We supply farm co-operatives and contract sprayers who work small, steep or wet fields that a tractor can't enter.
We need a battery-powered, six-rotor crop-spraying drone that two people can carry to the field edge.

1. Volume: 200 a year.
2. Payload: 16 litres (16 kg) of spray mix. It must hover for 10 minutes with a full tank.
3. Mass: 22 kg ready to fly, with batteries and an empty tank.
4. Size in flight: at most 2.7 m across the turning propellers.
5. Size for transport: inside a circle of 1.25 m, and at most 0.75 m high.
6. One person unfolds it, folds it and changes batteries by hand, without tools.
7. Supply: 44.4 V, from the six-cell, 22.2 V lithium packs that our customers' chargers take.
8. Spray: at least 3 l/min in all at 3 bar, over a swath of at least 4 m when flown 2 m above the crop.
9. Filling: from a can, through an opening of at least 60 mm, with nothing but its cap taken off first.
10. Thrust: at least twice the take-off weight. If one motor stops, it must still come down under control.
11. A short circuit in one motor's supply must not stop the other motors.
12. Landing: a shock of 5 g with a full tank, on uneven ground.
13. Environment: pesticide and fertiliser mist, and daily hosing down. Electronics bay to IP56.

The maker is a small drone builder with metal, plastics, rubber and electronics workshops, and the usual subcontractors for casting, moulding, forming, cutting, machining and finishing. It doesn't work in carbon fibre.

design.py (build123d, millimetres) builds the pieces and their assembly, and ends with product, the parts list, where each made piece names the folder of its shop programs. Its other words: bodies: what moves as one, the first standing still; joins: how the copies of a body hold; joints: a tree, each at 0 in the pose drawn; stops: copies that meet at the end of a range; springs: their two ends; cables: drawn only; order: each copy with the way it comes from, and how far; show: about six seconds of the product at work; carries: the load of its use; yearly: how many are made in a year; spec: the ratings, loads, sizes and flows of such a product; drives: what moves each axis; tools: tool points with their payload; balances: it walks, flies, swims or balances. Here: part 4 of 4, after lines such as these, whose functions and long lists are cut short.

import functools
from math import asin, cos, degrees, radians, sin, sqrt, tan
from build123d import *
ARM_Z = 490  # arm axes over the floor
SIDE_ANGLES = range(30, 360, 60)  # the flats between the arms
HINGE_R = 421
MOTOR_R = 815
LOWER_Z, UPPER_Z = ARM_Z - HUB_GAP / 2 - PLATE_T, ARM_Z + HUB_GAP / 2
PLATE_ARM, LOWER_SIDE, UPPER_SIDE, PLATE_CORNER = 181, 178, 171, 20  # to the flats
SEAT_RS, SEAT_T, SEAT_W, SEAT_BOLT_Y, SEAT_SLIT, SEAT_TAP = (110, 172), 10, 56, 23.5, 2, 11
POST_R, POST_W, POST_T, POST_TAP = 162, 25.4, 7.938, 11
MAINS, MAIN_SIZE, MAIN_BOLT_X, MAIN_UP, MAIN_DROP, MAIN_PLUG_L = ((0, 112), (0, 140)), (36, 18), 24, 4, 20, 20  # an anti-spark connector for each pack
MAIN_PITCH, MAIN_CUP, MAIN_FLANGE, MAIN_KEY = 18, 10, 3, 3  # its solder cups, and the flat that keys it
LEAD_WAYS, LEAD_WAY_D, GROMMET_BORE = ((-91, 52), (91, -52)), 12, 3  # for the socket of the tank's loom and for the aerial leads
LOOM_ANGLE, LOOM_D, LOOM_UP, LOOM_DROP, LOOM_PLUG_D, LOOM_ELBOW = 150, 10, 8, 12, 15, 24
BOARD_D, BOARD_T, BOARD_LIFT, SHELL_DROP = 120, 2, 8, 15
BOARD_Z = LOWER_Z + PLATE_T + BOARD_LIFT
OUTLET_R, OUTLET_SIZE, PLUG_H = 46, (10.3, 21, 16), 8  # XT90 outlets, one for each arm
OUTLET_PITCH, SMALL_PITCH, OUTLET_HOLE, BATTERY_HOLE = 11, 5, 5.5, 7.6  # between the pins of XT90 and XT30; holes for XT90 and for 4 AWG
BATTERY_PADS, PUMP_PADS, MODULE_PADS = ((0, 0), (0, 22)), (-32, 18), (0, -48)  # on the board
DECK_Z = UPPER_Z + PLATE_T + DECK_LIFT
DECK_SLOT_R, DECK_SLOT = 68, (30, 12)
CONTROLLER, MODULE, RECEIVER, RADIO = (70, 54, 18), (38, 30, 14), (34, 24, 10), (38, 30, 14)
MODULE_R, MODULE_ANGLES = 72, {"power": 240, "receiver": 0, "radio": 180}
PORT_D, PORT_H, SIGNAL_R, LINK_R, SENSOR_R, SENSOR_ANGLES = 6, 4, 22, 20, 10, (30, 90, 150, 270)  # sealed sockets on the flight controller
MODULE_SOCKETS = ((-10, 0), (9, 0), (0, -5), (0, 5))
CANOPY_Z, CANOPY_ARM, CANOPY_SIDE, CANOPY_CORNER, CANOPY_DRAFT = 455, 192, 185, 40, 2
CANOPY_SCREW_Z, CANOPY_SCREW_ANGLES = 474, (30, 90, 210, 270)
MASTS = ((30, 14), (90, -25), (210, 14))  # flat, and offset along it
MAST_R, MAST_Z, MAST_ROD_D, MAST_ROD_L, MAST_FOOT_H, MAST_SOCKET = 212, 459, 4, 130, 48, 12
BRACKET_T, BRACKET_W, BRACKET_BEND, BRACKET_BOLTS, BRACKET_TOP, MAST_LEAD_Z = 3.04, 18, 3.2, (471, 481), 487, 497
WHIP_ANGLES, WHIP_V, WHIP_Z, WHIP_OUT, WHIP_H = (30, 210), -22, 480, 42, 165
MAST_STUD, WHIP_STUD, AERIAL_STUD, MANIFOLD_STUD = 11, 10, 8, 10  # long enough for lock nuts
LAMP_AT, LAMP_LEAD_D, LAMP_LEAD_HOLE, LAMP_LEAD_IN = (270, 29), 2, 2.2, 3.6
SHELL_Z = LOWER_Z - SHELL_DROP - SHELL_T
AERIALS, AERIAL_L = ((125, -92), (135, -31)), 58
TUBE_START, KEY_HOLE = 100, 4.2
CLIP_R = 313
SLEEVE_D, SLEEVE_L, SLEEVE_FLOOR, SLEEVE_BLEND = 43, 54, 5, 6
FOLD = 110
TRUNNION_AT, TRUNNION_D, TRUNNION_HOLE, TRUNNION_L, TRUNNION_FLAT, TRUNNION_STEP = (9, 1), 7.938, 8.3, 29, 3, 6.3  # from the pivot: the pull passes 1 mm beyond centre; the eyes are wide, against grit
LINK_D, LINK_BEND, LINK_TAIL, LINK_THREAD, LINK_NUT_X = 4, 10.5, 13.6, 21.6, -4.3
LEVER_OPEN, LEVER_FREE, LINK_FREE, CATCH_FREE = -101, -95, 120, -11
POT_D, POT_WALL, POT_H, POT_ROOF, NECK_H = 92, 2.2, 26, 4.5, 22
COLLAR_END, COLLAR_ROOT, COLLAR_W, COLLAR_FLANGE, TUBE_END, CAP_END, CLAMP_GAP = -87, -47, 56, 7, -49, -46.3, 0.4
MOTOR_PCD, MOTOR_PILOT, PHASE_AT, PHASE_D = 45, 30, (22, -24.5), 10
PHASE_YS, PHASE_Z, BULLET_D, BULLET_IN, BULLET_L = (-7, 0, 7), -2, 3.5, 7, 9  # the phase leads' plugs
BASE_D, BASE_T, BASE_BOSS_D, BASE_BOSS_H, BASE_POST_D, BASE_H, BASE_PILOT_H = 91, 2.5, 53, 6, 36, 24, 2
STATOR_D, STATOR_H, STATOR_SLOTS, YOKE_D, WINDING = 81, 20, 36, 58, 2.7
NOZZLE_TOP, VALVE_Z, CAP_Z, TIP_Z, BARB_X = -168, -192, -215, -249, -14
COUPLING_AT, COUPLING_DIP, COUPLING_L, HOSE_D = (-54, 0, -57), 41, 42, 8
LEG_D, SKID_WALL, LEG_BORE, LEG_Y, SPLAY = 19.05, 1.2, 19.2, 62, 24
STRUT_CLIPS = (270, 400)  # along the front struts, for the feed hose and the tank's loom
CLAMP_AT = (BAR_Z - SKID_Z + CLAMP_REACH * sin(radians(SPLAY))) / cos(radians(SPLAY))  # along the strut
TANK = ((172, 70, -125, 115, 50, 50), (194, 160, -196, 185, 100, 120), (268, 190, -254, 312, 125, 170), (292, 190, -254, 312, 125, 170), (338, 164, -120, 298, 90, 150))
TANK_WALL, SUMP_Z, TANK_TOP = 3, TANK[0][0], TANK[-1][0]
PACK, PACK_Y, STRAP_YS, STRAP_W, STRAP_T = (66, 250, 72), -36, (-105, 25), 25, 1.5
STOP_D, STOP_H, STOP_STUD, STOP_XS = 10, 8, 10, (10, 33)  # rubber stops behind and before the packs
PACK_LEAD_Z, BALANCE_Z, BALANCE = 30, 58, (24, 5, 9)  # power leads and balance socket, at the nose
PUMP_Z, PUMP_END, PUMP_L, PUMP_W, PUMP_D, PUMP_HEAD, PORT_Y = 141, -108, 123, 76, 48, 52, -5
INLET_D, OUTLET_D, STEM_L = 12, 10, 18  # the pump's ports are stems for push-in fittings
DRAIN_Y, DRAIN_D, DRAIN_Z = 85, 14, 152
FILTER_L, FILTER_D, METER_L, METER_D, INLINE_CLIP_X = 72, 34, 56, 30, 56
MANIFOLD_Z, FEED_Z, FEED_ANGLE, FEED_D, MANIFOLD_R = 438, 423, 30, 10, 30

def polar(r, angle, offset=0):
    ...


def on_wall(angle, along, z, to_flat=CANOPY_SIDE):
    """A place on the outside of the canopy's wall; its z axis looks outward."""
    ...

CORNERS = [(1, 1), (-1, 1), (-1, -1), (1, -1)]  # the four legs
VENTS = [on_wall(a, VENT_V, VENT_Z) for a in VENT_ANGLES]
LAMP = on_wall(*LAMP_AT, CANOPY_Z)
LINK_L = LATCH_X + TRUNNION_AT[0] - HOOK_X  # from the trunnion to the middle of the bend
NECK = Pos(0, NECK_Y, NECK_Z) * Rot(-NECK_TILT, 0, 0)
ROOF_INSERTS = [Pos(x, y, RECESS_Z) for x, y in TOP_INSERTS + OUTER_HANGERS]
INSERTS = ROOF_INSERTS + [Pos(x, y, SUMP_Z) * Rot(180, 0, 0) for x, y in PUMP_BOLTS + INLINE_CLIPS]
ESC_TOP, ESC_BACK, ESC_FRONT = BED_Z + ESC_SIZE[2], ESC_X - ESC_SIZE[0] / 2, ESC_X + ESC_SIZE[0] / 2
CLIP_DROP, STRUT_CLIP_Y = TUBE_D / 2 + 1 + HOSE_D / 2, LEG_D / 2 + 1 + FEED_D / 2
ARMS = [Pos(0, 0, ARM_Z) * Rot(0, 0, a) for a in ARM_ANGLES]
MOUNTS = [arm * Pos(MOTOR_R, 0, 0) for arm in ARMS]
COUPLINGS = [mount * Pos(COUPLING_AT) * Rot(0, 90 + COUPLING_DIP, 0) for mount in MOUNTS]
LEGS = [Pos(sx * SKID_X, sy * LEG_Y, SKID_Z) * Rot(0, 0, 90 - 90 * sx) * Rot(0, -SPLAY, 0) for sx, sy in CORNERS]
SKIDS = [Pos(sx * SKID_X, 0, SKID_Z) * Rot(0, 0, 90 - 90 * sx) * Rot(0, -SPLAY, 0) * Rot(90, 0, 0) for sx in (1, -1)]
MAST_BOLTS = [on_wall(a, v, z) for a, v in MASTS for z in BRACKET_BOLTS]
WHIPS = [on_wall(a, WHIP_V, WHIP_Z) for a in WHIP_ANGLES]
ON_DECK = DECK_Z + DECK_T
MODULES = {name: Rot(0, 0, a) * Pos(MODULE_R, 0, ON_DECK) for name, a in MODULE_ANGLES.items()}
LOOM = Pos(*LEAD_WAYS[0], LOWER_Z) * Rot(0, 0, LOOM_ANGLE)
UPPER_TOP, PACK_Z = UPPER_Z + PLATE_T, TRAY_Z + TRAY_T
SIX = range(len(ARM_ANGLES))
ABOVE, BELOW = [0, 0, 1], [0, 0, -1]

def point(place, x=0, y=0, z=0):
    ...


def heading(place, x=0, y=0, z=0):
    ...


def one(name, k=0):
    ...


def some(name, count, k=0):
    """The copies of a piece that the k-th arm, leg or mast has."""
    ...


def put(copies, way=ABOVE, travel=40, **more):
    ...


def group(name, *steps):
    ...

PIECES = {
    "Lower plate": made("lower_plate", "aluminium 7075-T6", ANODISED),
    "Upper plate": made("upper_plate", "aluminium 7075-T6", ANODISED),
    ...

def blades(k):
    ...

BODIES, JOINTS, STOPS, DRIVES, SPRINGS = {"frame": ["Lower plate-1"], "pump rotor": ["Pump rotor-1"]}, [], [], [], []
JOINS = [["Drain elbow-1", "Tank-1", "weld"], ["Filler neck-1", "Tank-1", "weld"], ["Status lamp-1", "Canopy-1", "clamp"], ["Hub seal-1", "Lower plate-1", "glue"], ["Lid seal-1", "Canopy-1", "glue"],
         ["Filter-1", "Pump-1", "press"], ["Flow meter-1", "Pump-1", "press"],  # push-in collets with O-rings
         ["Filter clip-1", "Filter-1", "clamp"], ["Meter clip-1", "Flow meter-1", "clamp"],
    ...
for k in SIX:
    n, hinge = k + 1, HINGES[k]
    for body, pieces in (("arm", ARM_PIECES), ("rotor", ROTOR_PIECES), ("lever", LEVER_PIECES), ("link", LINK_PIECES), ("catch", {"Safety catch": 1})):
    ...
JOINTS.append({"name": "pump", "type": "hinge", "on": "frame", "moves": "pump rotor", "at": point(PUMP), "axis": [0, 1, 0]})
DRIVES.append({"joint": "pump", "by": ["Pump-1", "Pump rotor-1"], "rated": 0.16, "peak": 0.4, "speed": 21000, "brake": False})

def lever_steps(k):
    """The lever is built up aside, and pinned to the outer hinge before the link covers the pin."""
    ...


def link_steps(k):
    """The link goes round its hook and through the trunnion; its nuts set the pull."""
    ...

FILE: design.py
def arm_steps(k):
    """One arm, built on the bench from the hinge outward."""
    n, arm = k + 1, ARMS[k]
    out, back, latch_side = heading(arm, 1), heading(arm, -1), heading(arm, 0, -1)
    outer_rings, inner_rings, washers = some("Bearing outer ring", 2, k), some("Bearing inner ring", 2, k), some("Blade washer", 4, k)
    return group(
        f"arm {n}", put(one("Inner hinge", k)), put(one("Inner tube", k), back, 70), put(one("Inner rivet", k), latch_side, 20),
        group(f"tongue {n}", put(one("Outer hinge", k)), put(one("Hinge bush", 2 * k)), put(one("Hinge bush", 2 * k + 1), BELOW), put(one("Outer tube", k), out, 70),
              put(one("Outer rivet", 2 * k), latch_side, 20), *lever_steps(k)),
        {"put": [f"@tongue {n}"], "from": out, "travel": 60}, put(one("Hinge pin", k), ABOVE, 60),
        *[put(copy, BELOW) for copy in (*some("Hinge spring", 2, k), one("Hinge washer", k), one("Hinge nut", k))], put(some("Hinge screw", 4, k), latch_side), *link_steps(k),
        put(one("Hose clip", k), back, 230), put(one("Arm boot", k), back, 160),
        group(f"motor {n}", put(one("Motor base", k)), put([outer_rings[0], inner_rings[0]], BELOW), put(one("Bearing spacer", k)), put([outer_rings[1], inner_rings[1]]),
              put([one("Stator", k), one("Windings", k)]),
              group(f"bell {n}", put(one("Motor bell", k)), put(one("Motor shaft", k), BELOW), put(some("Bell screw", 2, k)), put(one("Magnet ring", k), BELOW, 50)),
              put(f"@bell {n}", ABOVE, 50), put(one("Shaft circlip", k), BELOW)),
        put(one("Motor mount", k)), put(one("Mount cap", k), BELOW), put(some("Collar screw", 4, k), BELOW), put(one("Outer rivet", 2 * k + 1), ABOVE, 20),
        put(f"@motor {n}"), put(some("Motor screw", 4, k), BELOW, 60),
        group(f"nozzle {n}", put(one("Mount cover", k)), put(one("Rod socket", k), BELOW), put(one("Rod washer", k)), put(one("Rod screw", k), ABOVE, 50),
              put(one("Speed controller", k)), put(some("Controller screw", 4, k), BELOW, 70), put(one("Nozzle rod", k), BELOW),
              put([one(name, k) for name in ("Nozzle body", "Nozzle cap", "Nozzle tip")], BELOW), {"put": some("Phase plug", 3, k), "path": [[8 * v for v in out], [0, 0, 30]]}),
        put(f"@nozzle {n}", BELOW), put(some("Mount screw", 4, k), BELOW),
        group(f"propeller {n}", put(one("Propeller hub", k)), put(some("Blade bush", 2, k)), put(washers[::2]), put(blades(k)), put(washers[1::2]), put(some("Blade spring", 2, k)),
              put(one("Propeller plate", k)), put(some("Blade bolt", 2, k))))


def leg_steps(k):
    leg = LEGS[k]
    clips = [put(copy, heading(leg, z=way), 280) for copy, way in zip(some("Strut clip", 2, k), (-1, 1)) if k < 2]
    return [group(f"leg {k + 1}", put(one("Strut", k)), put(one("Leg clamp", k), heading(leg, z=1), 180), put(one("Clamp screw", k), heading(leg, 0, -1)), *clips),
            put(f"@leg {k + 1}", heading(leg, z=-1), 60), put(one("Strut washer", 2 * k), heading(leg, 0, -1), 15), put(one("Strut bolt", k), heading(leg, 0, -1), 45),
            put(one("Strut washer", 2 * k + 1), heading(leg, 0, 1), 15), put(one("Strut nut", k), heading(leg, 0, 1), 15)]


def tee_steps(k):
    out, back = heading(LEGS[k], 1), heading(LEGS[k], -1)
    return [put(one("Tee half", 2 * k), out), put(one("Tee half", 2 * k + 1), back), put(some("Tee screw", 2, k), out), put(some("Tee nut", 2, k), back)]


def mast_steps(k):
    out, back = heading(MAST_BOLTS[2 * k], z=1), heading(MAST_BOLTS[2 * k], z=-1)
    return [put(one("Mast bracket", k), out), put(some("Bracket screw", 2, k), out), put(some("Bracket nut", 2, k), back), put(one("Grommet", k + 1), out),
            put(one("Mast foot", k)), put(one("Mast nut", k), BELOW), put(one("Mast rod", k)), put(one("Satellite antenna", k))]


ORDER = [
    put("Lower plate-1"), put("Grommet-1"), put(some("Arm seat", 6)), put(some("Hub post", 6)), put(some("Lower plate screw", 14), BELOW), put(some("Board standoff", 4)), put(some("Shell standoff", 10), BELOW),
    put(some("Standoff screw", 6)), put([*some("Main socket", 2), "Loom socket-1"], BELOW), put(some("Socket screw", 4), BELOW), put([*some("Socket nut", 4), "Loom nut-1"]), put("Hub seal-1", BELOW),
    group("board", put("Power board-1"), put(some("Arm outlet", 6))), put("@board"), put(some("Board screw", 4)),
    put(some("Leg socket", 4), BELOW), put(some("Leg socket screw", 12), BELOW), put(some("Leg socket nut", 8)),
    group("upper plate", put("Upper plate-1"), put(some("Cover standoff", 3)), put(some("Cover screw", 6)[1::2], BELOW)), put("@upper plate"), put(some("Upper plate screw", 30)),
    group("canopy", put("Canopy-1"), put("Lid seal-1"),
          *[put(one(name, k), heading(at, z=way)) for k, at in enumerate(VENTS) for name, way in (("Vent", 1), ("Vent membrane", -1))],
          *[step for k, at in enumerate(WHIPS) for step in (put(one("Radio whip", k), heading(at, z=1)), put(one("Whip nut", k), heading(at, z=-1)))],
          *[step for k in range(3) for step in mast_steps(k)], put(some("Magnet", 4)), put("Status lamp-1", heading(LAMP, 1))),
    put("@canopy", ABOVE, 120), *[put(one("Canopy screw", k), heading(on_wall(a, 0, CANOPY_SCREW_Z), z=1)) for k, a in enumerate(CANOPY_SCREW_ANGLES)],
    *[step for k in SIX for step in (arm_steps(k), put(f"@arm {k + 1}", heading(ARMS[k], 1), 110))],
    put(some("Key screw", 6), ABOVE, 80), put(some("Seat pinch screw", 12), BELOW, 60), put(some("Arm plug", 6), ABOVE, 100),
    group("electronics", put("Cover plate-1"), put(["Flight controller-1", "Power module-1", "Receiver-1", "Positioning radio-1"])), put("@electronics", ABOVE, 70), put(some("Cover screw", 6)[::2], ABOVE, 60),
    group("lower shell", put("Lower shell-1"), put(["Manifold-1", *some("Receiver aerial", 2)], BELOW), put(["Manifold nut-1", *some("Aerial nut", 2)])),
    put("@lower shell", BELOW, 60), put(some("Shell screw", 10), BELOW), *[step for k in range(4) for step in leg_steps(k)],
    *[step for k, at in enumerate(SKIDS) for step in (put(one("Skid", k), BELOW), put(one("Skid sleeve", 2 * k), heading(at, z=1), 180), put(one("Skid sleeve", 2 * k + 1), heading(at, z=-1), 180))],
    *[step for k in range(4) for step in tee_steps(k)],
    group("tank", put("Tank-1"), put(some("Tank insert", len(INSERTS))[:len(ROOF_INSERTS)]), put(some("Tank insert", len(INSERTS))[len(ROOF_INSERTS):], BELOW),
          put("Filler neck-1", heading(NECK, z=1)), put(["Drain elbow-1", "Filter clip-1", "Meter clip-1"], BELOW),
          put(["Pump-1", "Pump rotor-1"], BELOW), put(some("Pump washer", 6), BELOW, 60), put(some("Pump screw", 6), BELOW, 60), put("Filter-1", [-1, 0, 0], 60), put("Flow meter-1", [1, 0, 0], 60),
          put(some("Crossbar", 2)), put(some("Hanger washer", 4)), put(some("Hanger screw", 4)), put("Tray spacer-1"),
          group("tray", put("Battery tray-1"), put(some("Battery stop", 4)), put(some("Stop nut", 4), BELOW)), put("@tray"), put(some("Tank washer", 5)), put(some("Tank screw", 5)), put("Filler cap-1", heading(NECK, z=1))),
    {"put": ["@tank"], "path": [[0, 0, -80], [0, -660, 0]]},
    *[step for k, (_, sy) in enumerate(CORNERS) for step in (put(one("Crossbar bolt", k), [0, sy, 0], 35), put(one("Crossbar nut", k), [0, -sy, 0], 12))],
    *[step for k in SIX for step in (put(f"@propeller {k + 1}"), put(some("Propeller screw", 4, k)))],
    *[put([one("Hose coupling", k), one("Coupling collet", k)], heading(COUPLINGS[k], 0, 1)) for k in SIX],
    group("lid", put("Lid-1"), put(some("Magnet", 4, 1), BELOW)), put("@lid", ABOVE, 100),
    {"put": some("Battery", 2), "path": [[0, 0, STOP_H + 1], [0, -320, 0]]}, {"put": some("Battery strap", 2), "in_place": "tied"}, put("Loom plug-1", BELOW, 20), put(some("Main plug", 2), BELOW, 14),
]


def run(d, finish, *legs):
    """A cable through legs of (body, place, (point, direction), ...)."""
    return {"d": d, "finish": finish, "through": [[body, point(place, *at), heading(place, *way)] for body, place, *stations in legs for at, way in stations]}


OUT, BACK, NOSE, TAIL, RISE, FALL = (1, 0, 0), (-1, 0, 0), (0, 1, 0), (0, -1, 0), (0, 0, 1), (0, 0, -1)
RED, DARK, HOSE, FRAME = "red rubber", "black rubber", "clear", Pos()
BOARD_TOP, CONTROLLER_TOP = BOARD_Z + BOARD_T, ON_DECK + CONTROLLER[2] + PORT_H
FOLD_SPAN, HOSE_DROP, HOSE_Y, LEAD_Z, LEAD_Y, BRAID_D = 70, 38, 14, 4, 2.4, 13
COIL_X, COIL_R, COIL_PITCH, COIL_TURNS = 535, 12, 80, 2  # loose turns in the outer tube pay out 60 mm; the fold takes 30
MODULE_HEIGHTS = {"power": MODULE[2], "receiver": RECEIVER[2], "radio": RADIO[2]}


def module_port(module, socket):
    return MODULES[module] * Pos(*MODULE_SOCKETS[socket], MODULE_HEIGHTS[module] + PORT_H)


def sensor_port(angle):
    return Pos(*polar(SENSOR_R, angle), CONTROLLER_TOP)


def down_arm(k, y, z, phase):
    """From the mouth of an arm's tube, through its hinge, to its speed controller."""
    coil = [((COIL_X + COIL_PITCH * a / 360, *polar(COIL_R, phase + a)), (COIL_PITCH / radians(360), *polar(COIL_R, phase + a + 90))) for a in range(0, 360 * COIL_TURNS + 1, 90)]
    return [("frame", ARMS[k], ((TUBE_START + 6, y, z), OUT), ((HINGE_R - FOLD_SPAN, y, z), OUT)),
            (f"arm {k + 1}", ARMS[k], ((HINGE_R + FOLD_SPAN, y, z), OUT), *coil, ((MOTOR_R + COLLAR_END + 25, y, z + LEAD_Z), OUT), ((MOTOR_R + ESC_BACK, y, z + LEAD_Z), OUT))]


def phase_lead(k, y, angle):
    """From its plug back over the controller and round in a loop, which lets the cover down by 80 mm, then up to the windings."""
    turn, high, (x_up, y_up, _) = ESC_FRONT + BULLET_L, ESC_TOP + 6, Vector(PHASE_AT) + Vector(polar(1.9, angle))
    return run(3, DARK, (f"arm {k + 1}", MOUNTS[k], ((turn, y, PHASE_Z), OUT), ((turn + 9, y, (PHASE_Z + high) / 2), RISE), ((turn, y, high), BACK), ((-8, y / 2, high), BACK),
                         ((-20 - y / 2, -13, high - 1), TAIL), ((-8, y_up, high - 3), OUT), ((x_up - 9, y_up, high - 3), OUT), ((x_up, y_up, POT_H - POT_ROOF), RISE), ((x_up, y_up, POT_H + BASE_BOSS_H - WINDING), RISE)))


def arm_cables(k):
    arm, body, plug_top = ARMS[k], f"arm {k + 1}", BOARD_TOP + OUTLET_SIZE[2] + PLUG_H - ARM_Z
    power = [run(4.5, colour, ("frame", arm, ((OUTLET_R, way * OUTLET_PITCH / 2, plug_top), RISE), ((OUTLET_R + 16, way * OUTLET_PITCH / 2, plug_top + 16), OUT)), *down_arm(k, way * LEAD_Y, -1, phase))
             for colour, way, phase in ((DARK, -1, 150), (RED, 1, 60))]
    signal = run(2.5, "white rubber", ("frame", Rot(0, 0, SIDE_ANGLES[k]), ((SIGNAL_R, 0, CONTROLLER_TOP), RISE), ((41, -3, CONTROLLER_TOP + 12), OUT), ((58, -3, ON_DECK + 6), FALL), ((58, -3, DECK_Z - 6), FALL)),
                 *down_arm(k, 0, 2.5, -30))
    braid = run(BRAID_D, "black fabric", ("frame", arm, ((HINGE_R - FOLD_SPAN, 0, 0), OUT)), (body, arm, ((HINGE_R + FOLD_SPAN, 0, 0), OUT)))
    hose = run(HOSE_D, HOSE, ("frame", arm, ((MANIFOLD_R, 0, MANIFOLD_Z - ARM_Z), OUT), ((PLATE_ARM, 0, MANIFOLD_Z - ARM_Z), OUT), ((CLIP_R - 4, 0, -CLIP_DROP), OUT), ((CLIP_R + 4, 0, -CLIP_DROP), OUT),
                              ((HINGE_R - SLEEVE_L, HOSE_Y, -HOSE_DROP), OUT)),
               (body, arm, ((HINGE_R + SLEEVE_L, HOSE_Y, -HOSE_DROP), OUT), ((MOTOR_R - 125, 0, -HOSE_DROP + 8), OUT)), (body, COUPLINGS[k], ((0, 0, -2), RISE), ((0, 0, COUPLING_L - 3), RISE)),
               (body, MOUNTS[k], ((BARB_X, 0, -108), FALL), ((BARB_X, 0, NOZZLE_TOP + 13), FALL)))
    return [*power, signal, braid, *[phase_lead(k, y, a) for y, a in zip(PHASE_YS, (90, 330, 210))], hose]


def up_to(angle, port, x=0):
    """Up through a slot of the cover plate, and over to a socket of a module or of the flight controller."""
    slot = Rot(0, 0, angle) * Pos(DECK_SLOT_R + 8 + x, 0, 0)
    a, b = slot.position, port.position
    return [("frame", slot, ((0, 0, UPPER_Z), RISE), ((0, 0, ON_DECK + 14), RISE)),
            ("frame", FRAME, (((a.X + b.X) / 2, (a.Y + b.Y) / 2, ON_DECK + 38), (b.X - a.X, b.Y - a.Y, 0))), ("frame", port, ((0, 0, 0), FALL))]


def inward(angle, along, z):
    """Between the plates, past the arm seats."""
    return "frame", Rot(0, 0, angle), ((POST_R - 18, along, z), BACK), ((SEAT_RS[0] - 12, along / 3, z), BACK)


def over(colour, start, end):
    """A 4 AWG lead that arches from a main socket to the board, under the upper plate."""
    way = Vector(end[0] - start[0], end[1] - start[1]).normalized()
    tops = [(x + reach * way.X, y + reach * way.Y, UPPER_Z - 7) for (x, y, _), reach in ((start, 30), (end, -30))]
    return run(MAIN_D, colour, ("frame", FRAME, (start, RISE), *[(top, tuple(way)) for top in tops], (end, FALL)))


def link_cable(module):
    place = MODULES[module]
    return run(3, DARK, ("frame", module_port(module, 0), ((0, 0, 0), RISE)), ("frame", place, ((-31, 0, CONTROLLER[2] + 20), BACK), ((LINK_R - MODULE_R, 0, CONTROLLER[2] + PORT_H), FALL)))


def up_strut(k, end):
    """From under the tank, up through the clips of a front strut, and in to the hub at end."""
    way, (low, high) = CORNERS[k][0], STRUT_CLIPS
    along = [((0, way * y, z), RISE) for y, z in ((STRUT_CLIP_Y, low - 20), (STRUT_CLIP_Y, low + 4), (STRUT_CLIP_Y + 6, CLAMP_AT), (STRUT_CLIP_Y, high - 4), (STRUT_CLIP_Y, high + 4))]
    inboard = (-way * cos(radians(FEED_ANGLE)), -sin(radians(FEED_ANGLE)), 0)
    return [("frame", FRAME, ((way * 195, LEG_Y + STRUT_CLIP_Y, SUMP_Z - 4), (way, 0, 0.4))), ("frame", LEGS[k], *along),
            ("frame", FRAME, ((way * 140, 79, FEED_Z - 1), inboard), (end, inboard))]

# Rail 44.4 V (50.4 V full): two 6S 22 Ah packs, each on its own main plug, are put in series at the sockets and feed the power board through 4 AWG; 105 A in loaded hover, 450 A peak.
#   Six XT90 outlets, each behind a 60 A fuse on the board, feed the 80 A speed controllers through 12 AWG pairs: 17 A each in hover (2800 rpm, 2.3 N m), 26 A at the rated 3 N m,
#   75 A for seconds (4480 rpm, 6 N m, 159 N; 120 KV leaves 7 V for the losses). A short in one arm opens only its fuse. Three plugged phase leads go on to each motor.
#   The pump (1.4 A) and the power module (0.4 A) each have a fuse on the board.
# Rail 5 V, 3 A: power module -> flight controller -> receiver, positioning radio, three satellite antennas, flow meter and status lamp.
# The flight controller drives the six speed controllers and the pump by PWM leads. The transmitter's disarm switch stops all drives; either main plug cuts the supply.
# At each fold the leads run in a stiff braided sleeve, which pushes them back into the outer tube. Pump and flow meter share one loom, which unplugs under the hub.
#   Its pins: 1 pump supply, 2 pump PWM, 3 return, 4 flow pulse, 5 the meter's 5 V.
MAIN_D, PACK_END, CUP_X, CUP_TOP, (WAY_X, WAY_Y) = 9, PACK_Y + PACK[1] / 2, MAIN_PITCH / 2, LOWER_Z + MAIN_UP + MAIN_CUP, LEAD_WAYS[0]
SERIES = Vector(-MAIN_PITCH, MAINS[1][1] - MAINS[0][1]).normalized()  # from the first socket's minus to the second's plus
CABLES = [
    *[cable for k in SIX for cable in arm_cables(k)],
    *[run(MAIN_D, colour, ("frame", FRAME, ((side * PACK[0] / 2 + way * CUP_X, PACK_END, PACK_Z + PACK_LEAD_Z), NOSE), ((way * CUP_X, y, LOWER_Z - MAIN_DROP - MAIN_PLUG_L), RISE)))
      for side, (_, y) in zip((-1, 1), MAINS) for colour, way in ((RED, -1), (DARK, 1))],
    run(MAIN_D, DARK, ("frame", FRAME, *[(tuple(Vector(way * CUP_X, y, CUP_TOP - MAIN_CUP / 2) + way * MAIN_CUP / 2 * SERIES), tuple(SERIES)) for (_, y), way in zip(MAINS, (1, -1))])),
    over(RED, (-CUP_X, MAINS[0][1], CUP_TOP), (*BATTERY_PADS[0], BOARD_TOP)),
    over(DARK, (CUP_X, MAINS[1][1], CUP_TOP), (*BATTERY_PADS[1], BOARD_TOP)),
    run(LOOM_D, DARK, ("frame", FRAME, ((-12, PUMP_END + PUMP_L, PUMP_Z - 14), NOSE), ((-55, 55, PUMP_Z - 16), BACK), ((-125, 70, PUMP_Z - 12), (-1, 0.1, 0.2))),
        *up_strut(1, point(LOOM, LOOM_ELBOW, 0, FEED_Z - LOWER_Z))),
    run(3, DARK, ("frame", FRAME, ((PUMP_HEAD / 2 + METER_L - 16, PORT_Y + METER_D / 2, PUMP_Z), NOSE), ((40, 34, PUMP_Z - 6), BACK), ((12, PUMP_END + PUMP_L, PUMP_Z - 14), TAIL))),
    run(4, DARK, ("frame", FRAME, ((WAY_X + 2, WAY_Y - 1, LOWER_Z + LOOM_UP), RISE), ((-62, 35, BOARD_TOP + 28), (2, -1, 0)), ((*PUMP_PADS, BOARD_TOP), FALL))),
    run(3, "white rubber", ("frame", FRAME, ((WAY_X - 2, WAY_Y + 1, LOWER_Z + LOOM_UP), RISE)), *up_to(LOOM_ANGLE, sensor_port(LOOM_ANGLE))),
    run(3, RED, ("frame", FRAME, ((*MODULE_PADS, BOARD_TOP), RISE)), *up_to(270, module_port("power", 1), -5)),
    *[link_cable(module) for module in MODULES],
    *[run(2.5, DARK, ("frame", Rot(0, 0, a), ((MAST_R - 6.5, v, MAST_Z + MAST_FOOT_H + MAST_ROD_L - 2 * MAST_SOCKET + 2), FALL), ((MAST_R - 8, v, MAST_LEAD_Z + 14), FALL), ((CANOPY_SIDE + 5, v, MAST_LEAD_Z), BACK),
                      ((CANOPY_SIDE - 8, v, MAST_LEAD_Z), BACK)), inward(a, v, MAST_LEAD_Z), *up_to(a, port)) for (a, v), port in zip(MASTS, (sensor_port(30), sensor_port(90), module_port("radio", 1)))],
    *[run(2, DARK, ("frame", at, ((0, 0, -WHIP_STUD), FALL)), inward(a, WHIP_V, WHIP_Z), *up_to(a, port, 4)) for at, a, port in zip(WHIPS, WHIP_ANGLES, (module_port("receiver", 3), module_port("radio", 2)))],
    *[run(1.5, DARK, ("frame", FRAME, ((x, y, SHELL_Z + AERIAL_STUD), RISE), ((x - 7, y, LOWER_Z - 3.5), BACK), ((LEAD_WAYS[1][0] + 9, LEAD_WAYS[1][1] + 8 * way, LOWER_Z - 8), (-1, -way, 0)),
                      *[((LEAD_WAYS[1][0], LEAD_WAYS[1][1] + 0.75 * way, LOWER_Z + z), RISE) for z in (-1.5, 4)]), *up_to(330, module_port("receiver", socket), -3 + 2 * way))
      for (x, y), way, socket in zip(AERIALS, (-1, 1), (2, 1))],
    run(LAMP_LEAD_D, DARK, ("frame", LAMP, ((-8, 0, -LAMP_LEAD_IN), BACK), ((-11, 0, -LAMP_LEAD_IN), BACK)), ("frame", Rot(0, 0, LAMP_AT[0]), ((POST_R + 6, LAMP_AT[1] - 4, BOARD_TOP + 3), BACK)),
        inward(LAMP_AT[0], 18, BOARD_TOP + 6), *up_to(LAMP_AT[0], sensor_port(LAMP_AT[0]), 3)),
    run(INLET_D, HOSE, ("frame", FRAME, ((-26, DRAIN_Y, DRAIN_Z), BACK), ((-98, DRAIN_Y, DRAIN_Z), BACK), ((-143, (DRAIN_Y + PORT_Y) / 2, PUMP_Z + 7), TAIL), ((-PUMP_HEAD / 2 - FILTER_L, PORT_Y, PUMP_Z), OUT))),
    run(FEED_D, HOSE, ("frame", FRAME, ((PUMP_HEAD / 2 + METER_L, PORT_Y, PUMP_Z), OUT), ((135, 35, PUMP_Z + 6), (1, 1.6, 0.3))), *up_strut(0, (*polar(MANIFOLD_R, FEED_ANGLE), FEED_Z))),
]


def each(joint, angle):
    return {f"{joint} {k + 1}": angle for k in SIX}


def latch_at(lever):
    """The levers at an angle, with the links still lying on their hooks."""
    _, y = polar(TRUNNION_AT[0], lever, TRUNNION_AT[1])
    return {**each("lever", lever), **each("link", round(-lever + degrees(asin((y - TRUNNION_AT[1]) / (LINK_L + LINK_BEND))), 1))}


SPIN = {f"rotor {k + 1}": 1440 if k % 2 else -1440 for k in SIX}
STOW = {f"blade {k + 1}{letter}": angle for k in SIX for letter, angle in (("a", 90), ("b", -90))}
SHOW = [{"move": {**SPIN, "pump": 1440}, "seconds": 2.5, "steady": True}, {"move": {**STOW, **each("catch", CATCH_FREE)}, "seconds": 0.5},
        *[{"move": move, "seconds": 0.2} for move in (latch_at(LEVER_FREE / 2), latch_at(LEVER_FREE), each("link", LINK_FREE))],
        *[{"move": each("fold", angle), "seconds": 1.1} for angle in (FOLD, 0)],
        *[{"move": latch_at(angle), "seconds": 0.2} for angle in (LEVER_FREE, LEVER_FREE / 2, 0)], {"move": {**dict.fromkeys(STOW, 0), **each("catch", 0)}, "seconds": 0.5}]

product = {
    "name": "Six-rotor crop-spraying drone, 16 litres",
    "yearly": 200,
    "pieces": PIECES,
    "bodies": BODIES,
    "joins": JOINS,
    "joints": JOINTS,
    "stops": STOPS,
    "drives": DRIVES,
    "springs": SPRINGS,
    "tools": [{"on": "Tank-1", "at": [0, 0, TANK[2][0]], "payload_kg": 16}],
    "balances": True,
    "cables": CABLES,
    "order": ORDER,
    "show": SHOW,
    "carries": [{"on": ["Tank-1"], "newtons": 160}],
    "spec": {"grams": 22000,
             "ip": 56,  # the bay is sealed at lid, rim, vents and leads and drains behind the lower shell, and the units and plugs in it are sealed themselves
             "volts": 44.4, "watts": 4700, "run_hours": 0.17,
             "loads": [{"on": "Propeller hub-1", "newtons": 159, "way": ABOVE}],  # one rotor at full throttle
             "flows": [{"of": "water", "bar": 0, "in": point(NECK, 0, 0, -20), "out": [-24, DRAIN_Y, DRAIN_Z], "bore": 8},
                       {"of": "water", "bar": 3.5, "in": point(MOUNTS[0], BARB_X, 0, NOZZLE_TOP + 11), "out": point(MOUNTS[0], 0, 0, TIP_Z + 5), "bore": 1}]},
}
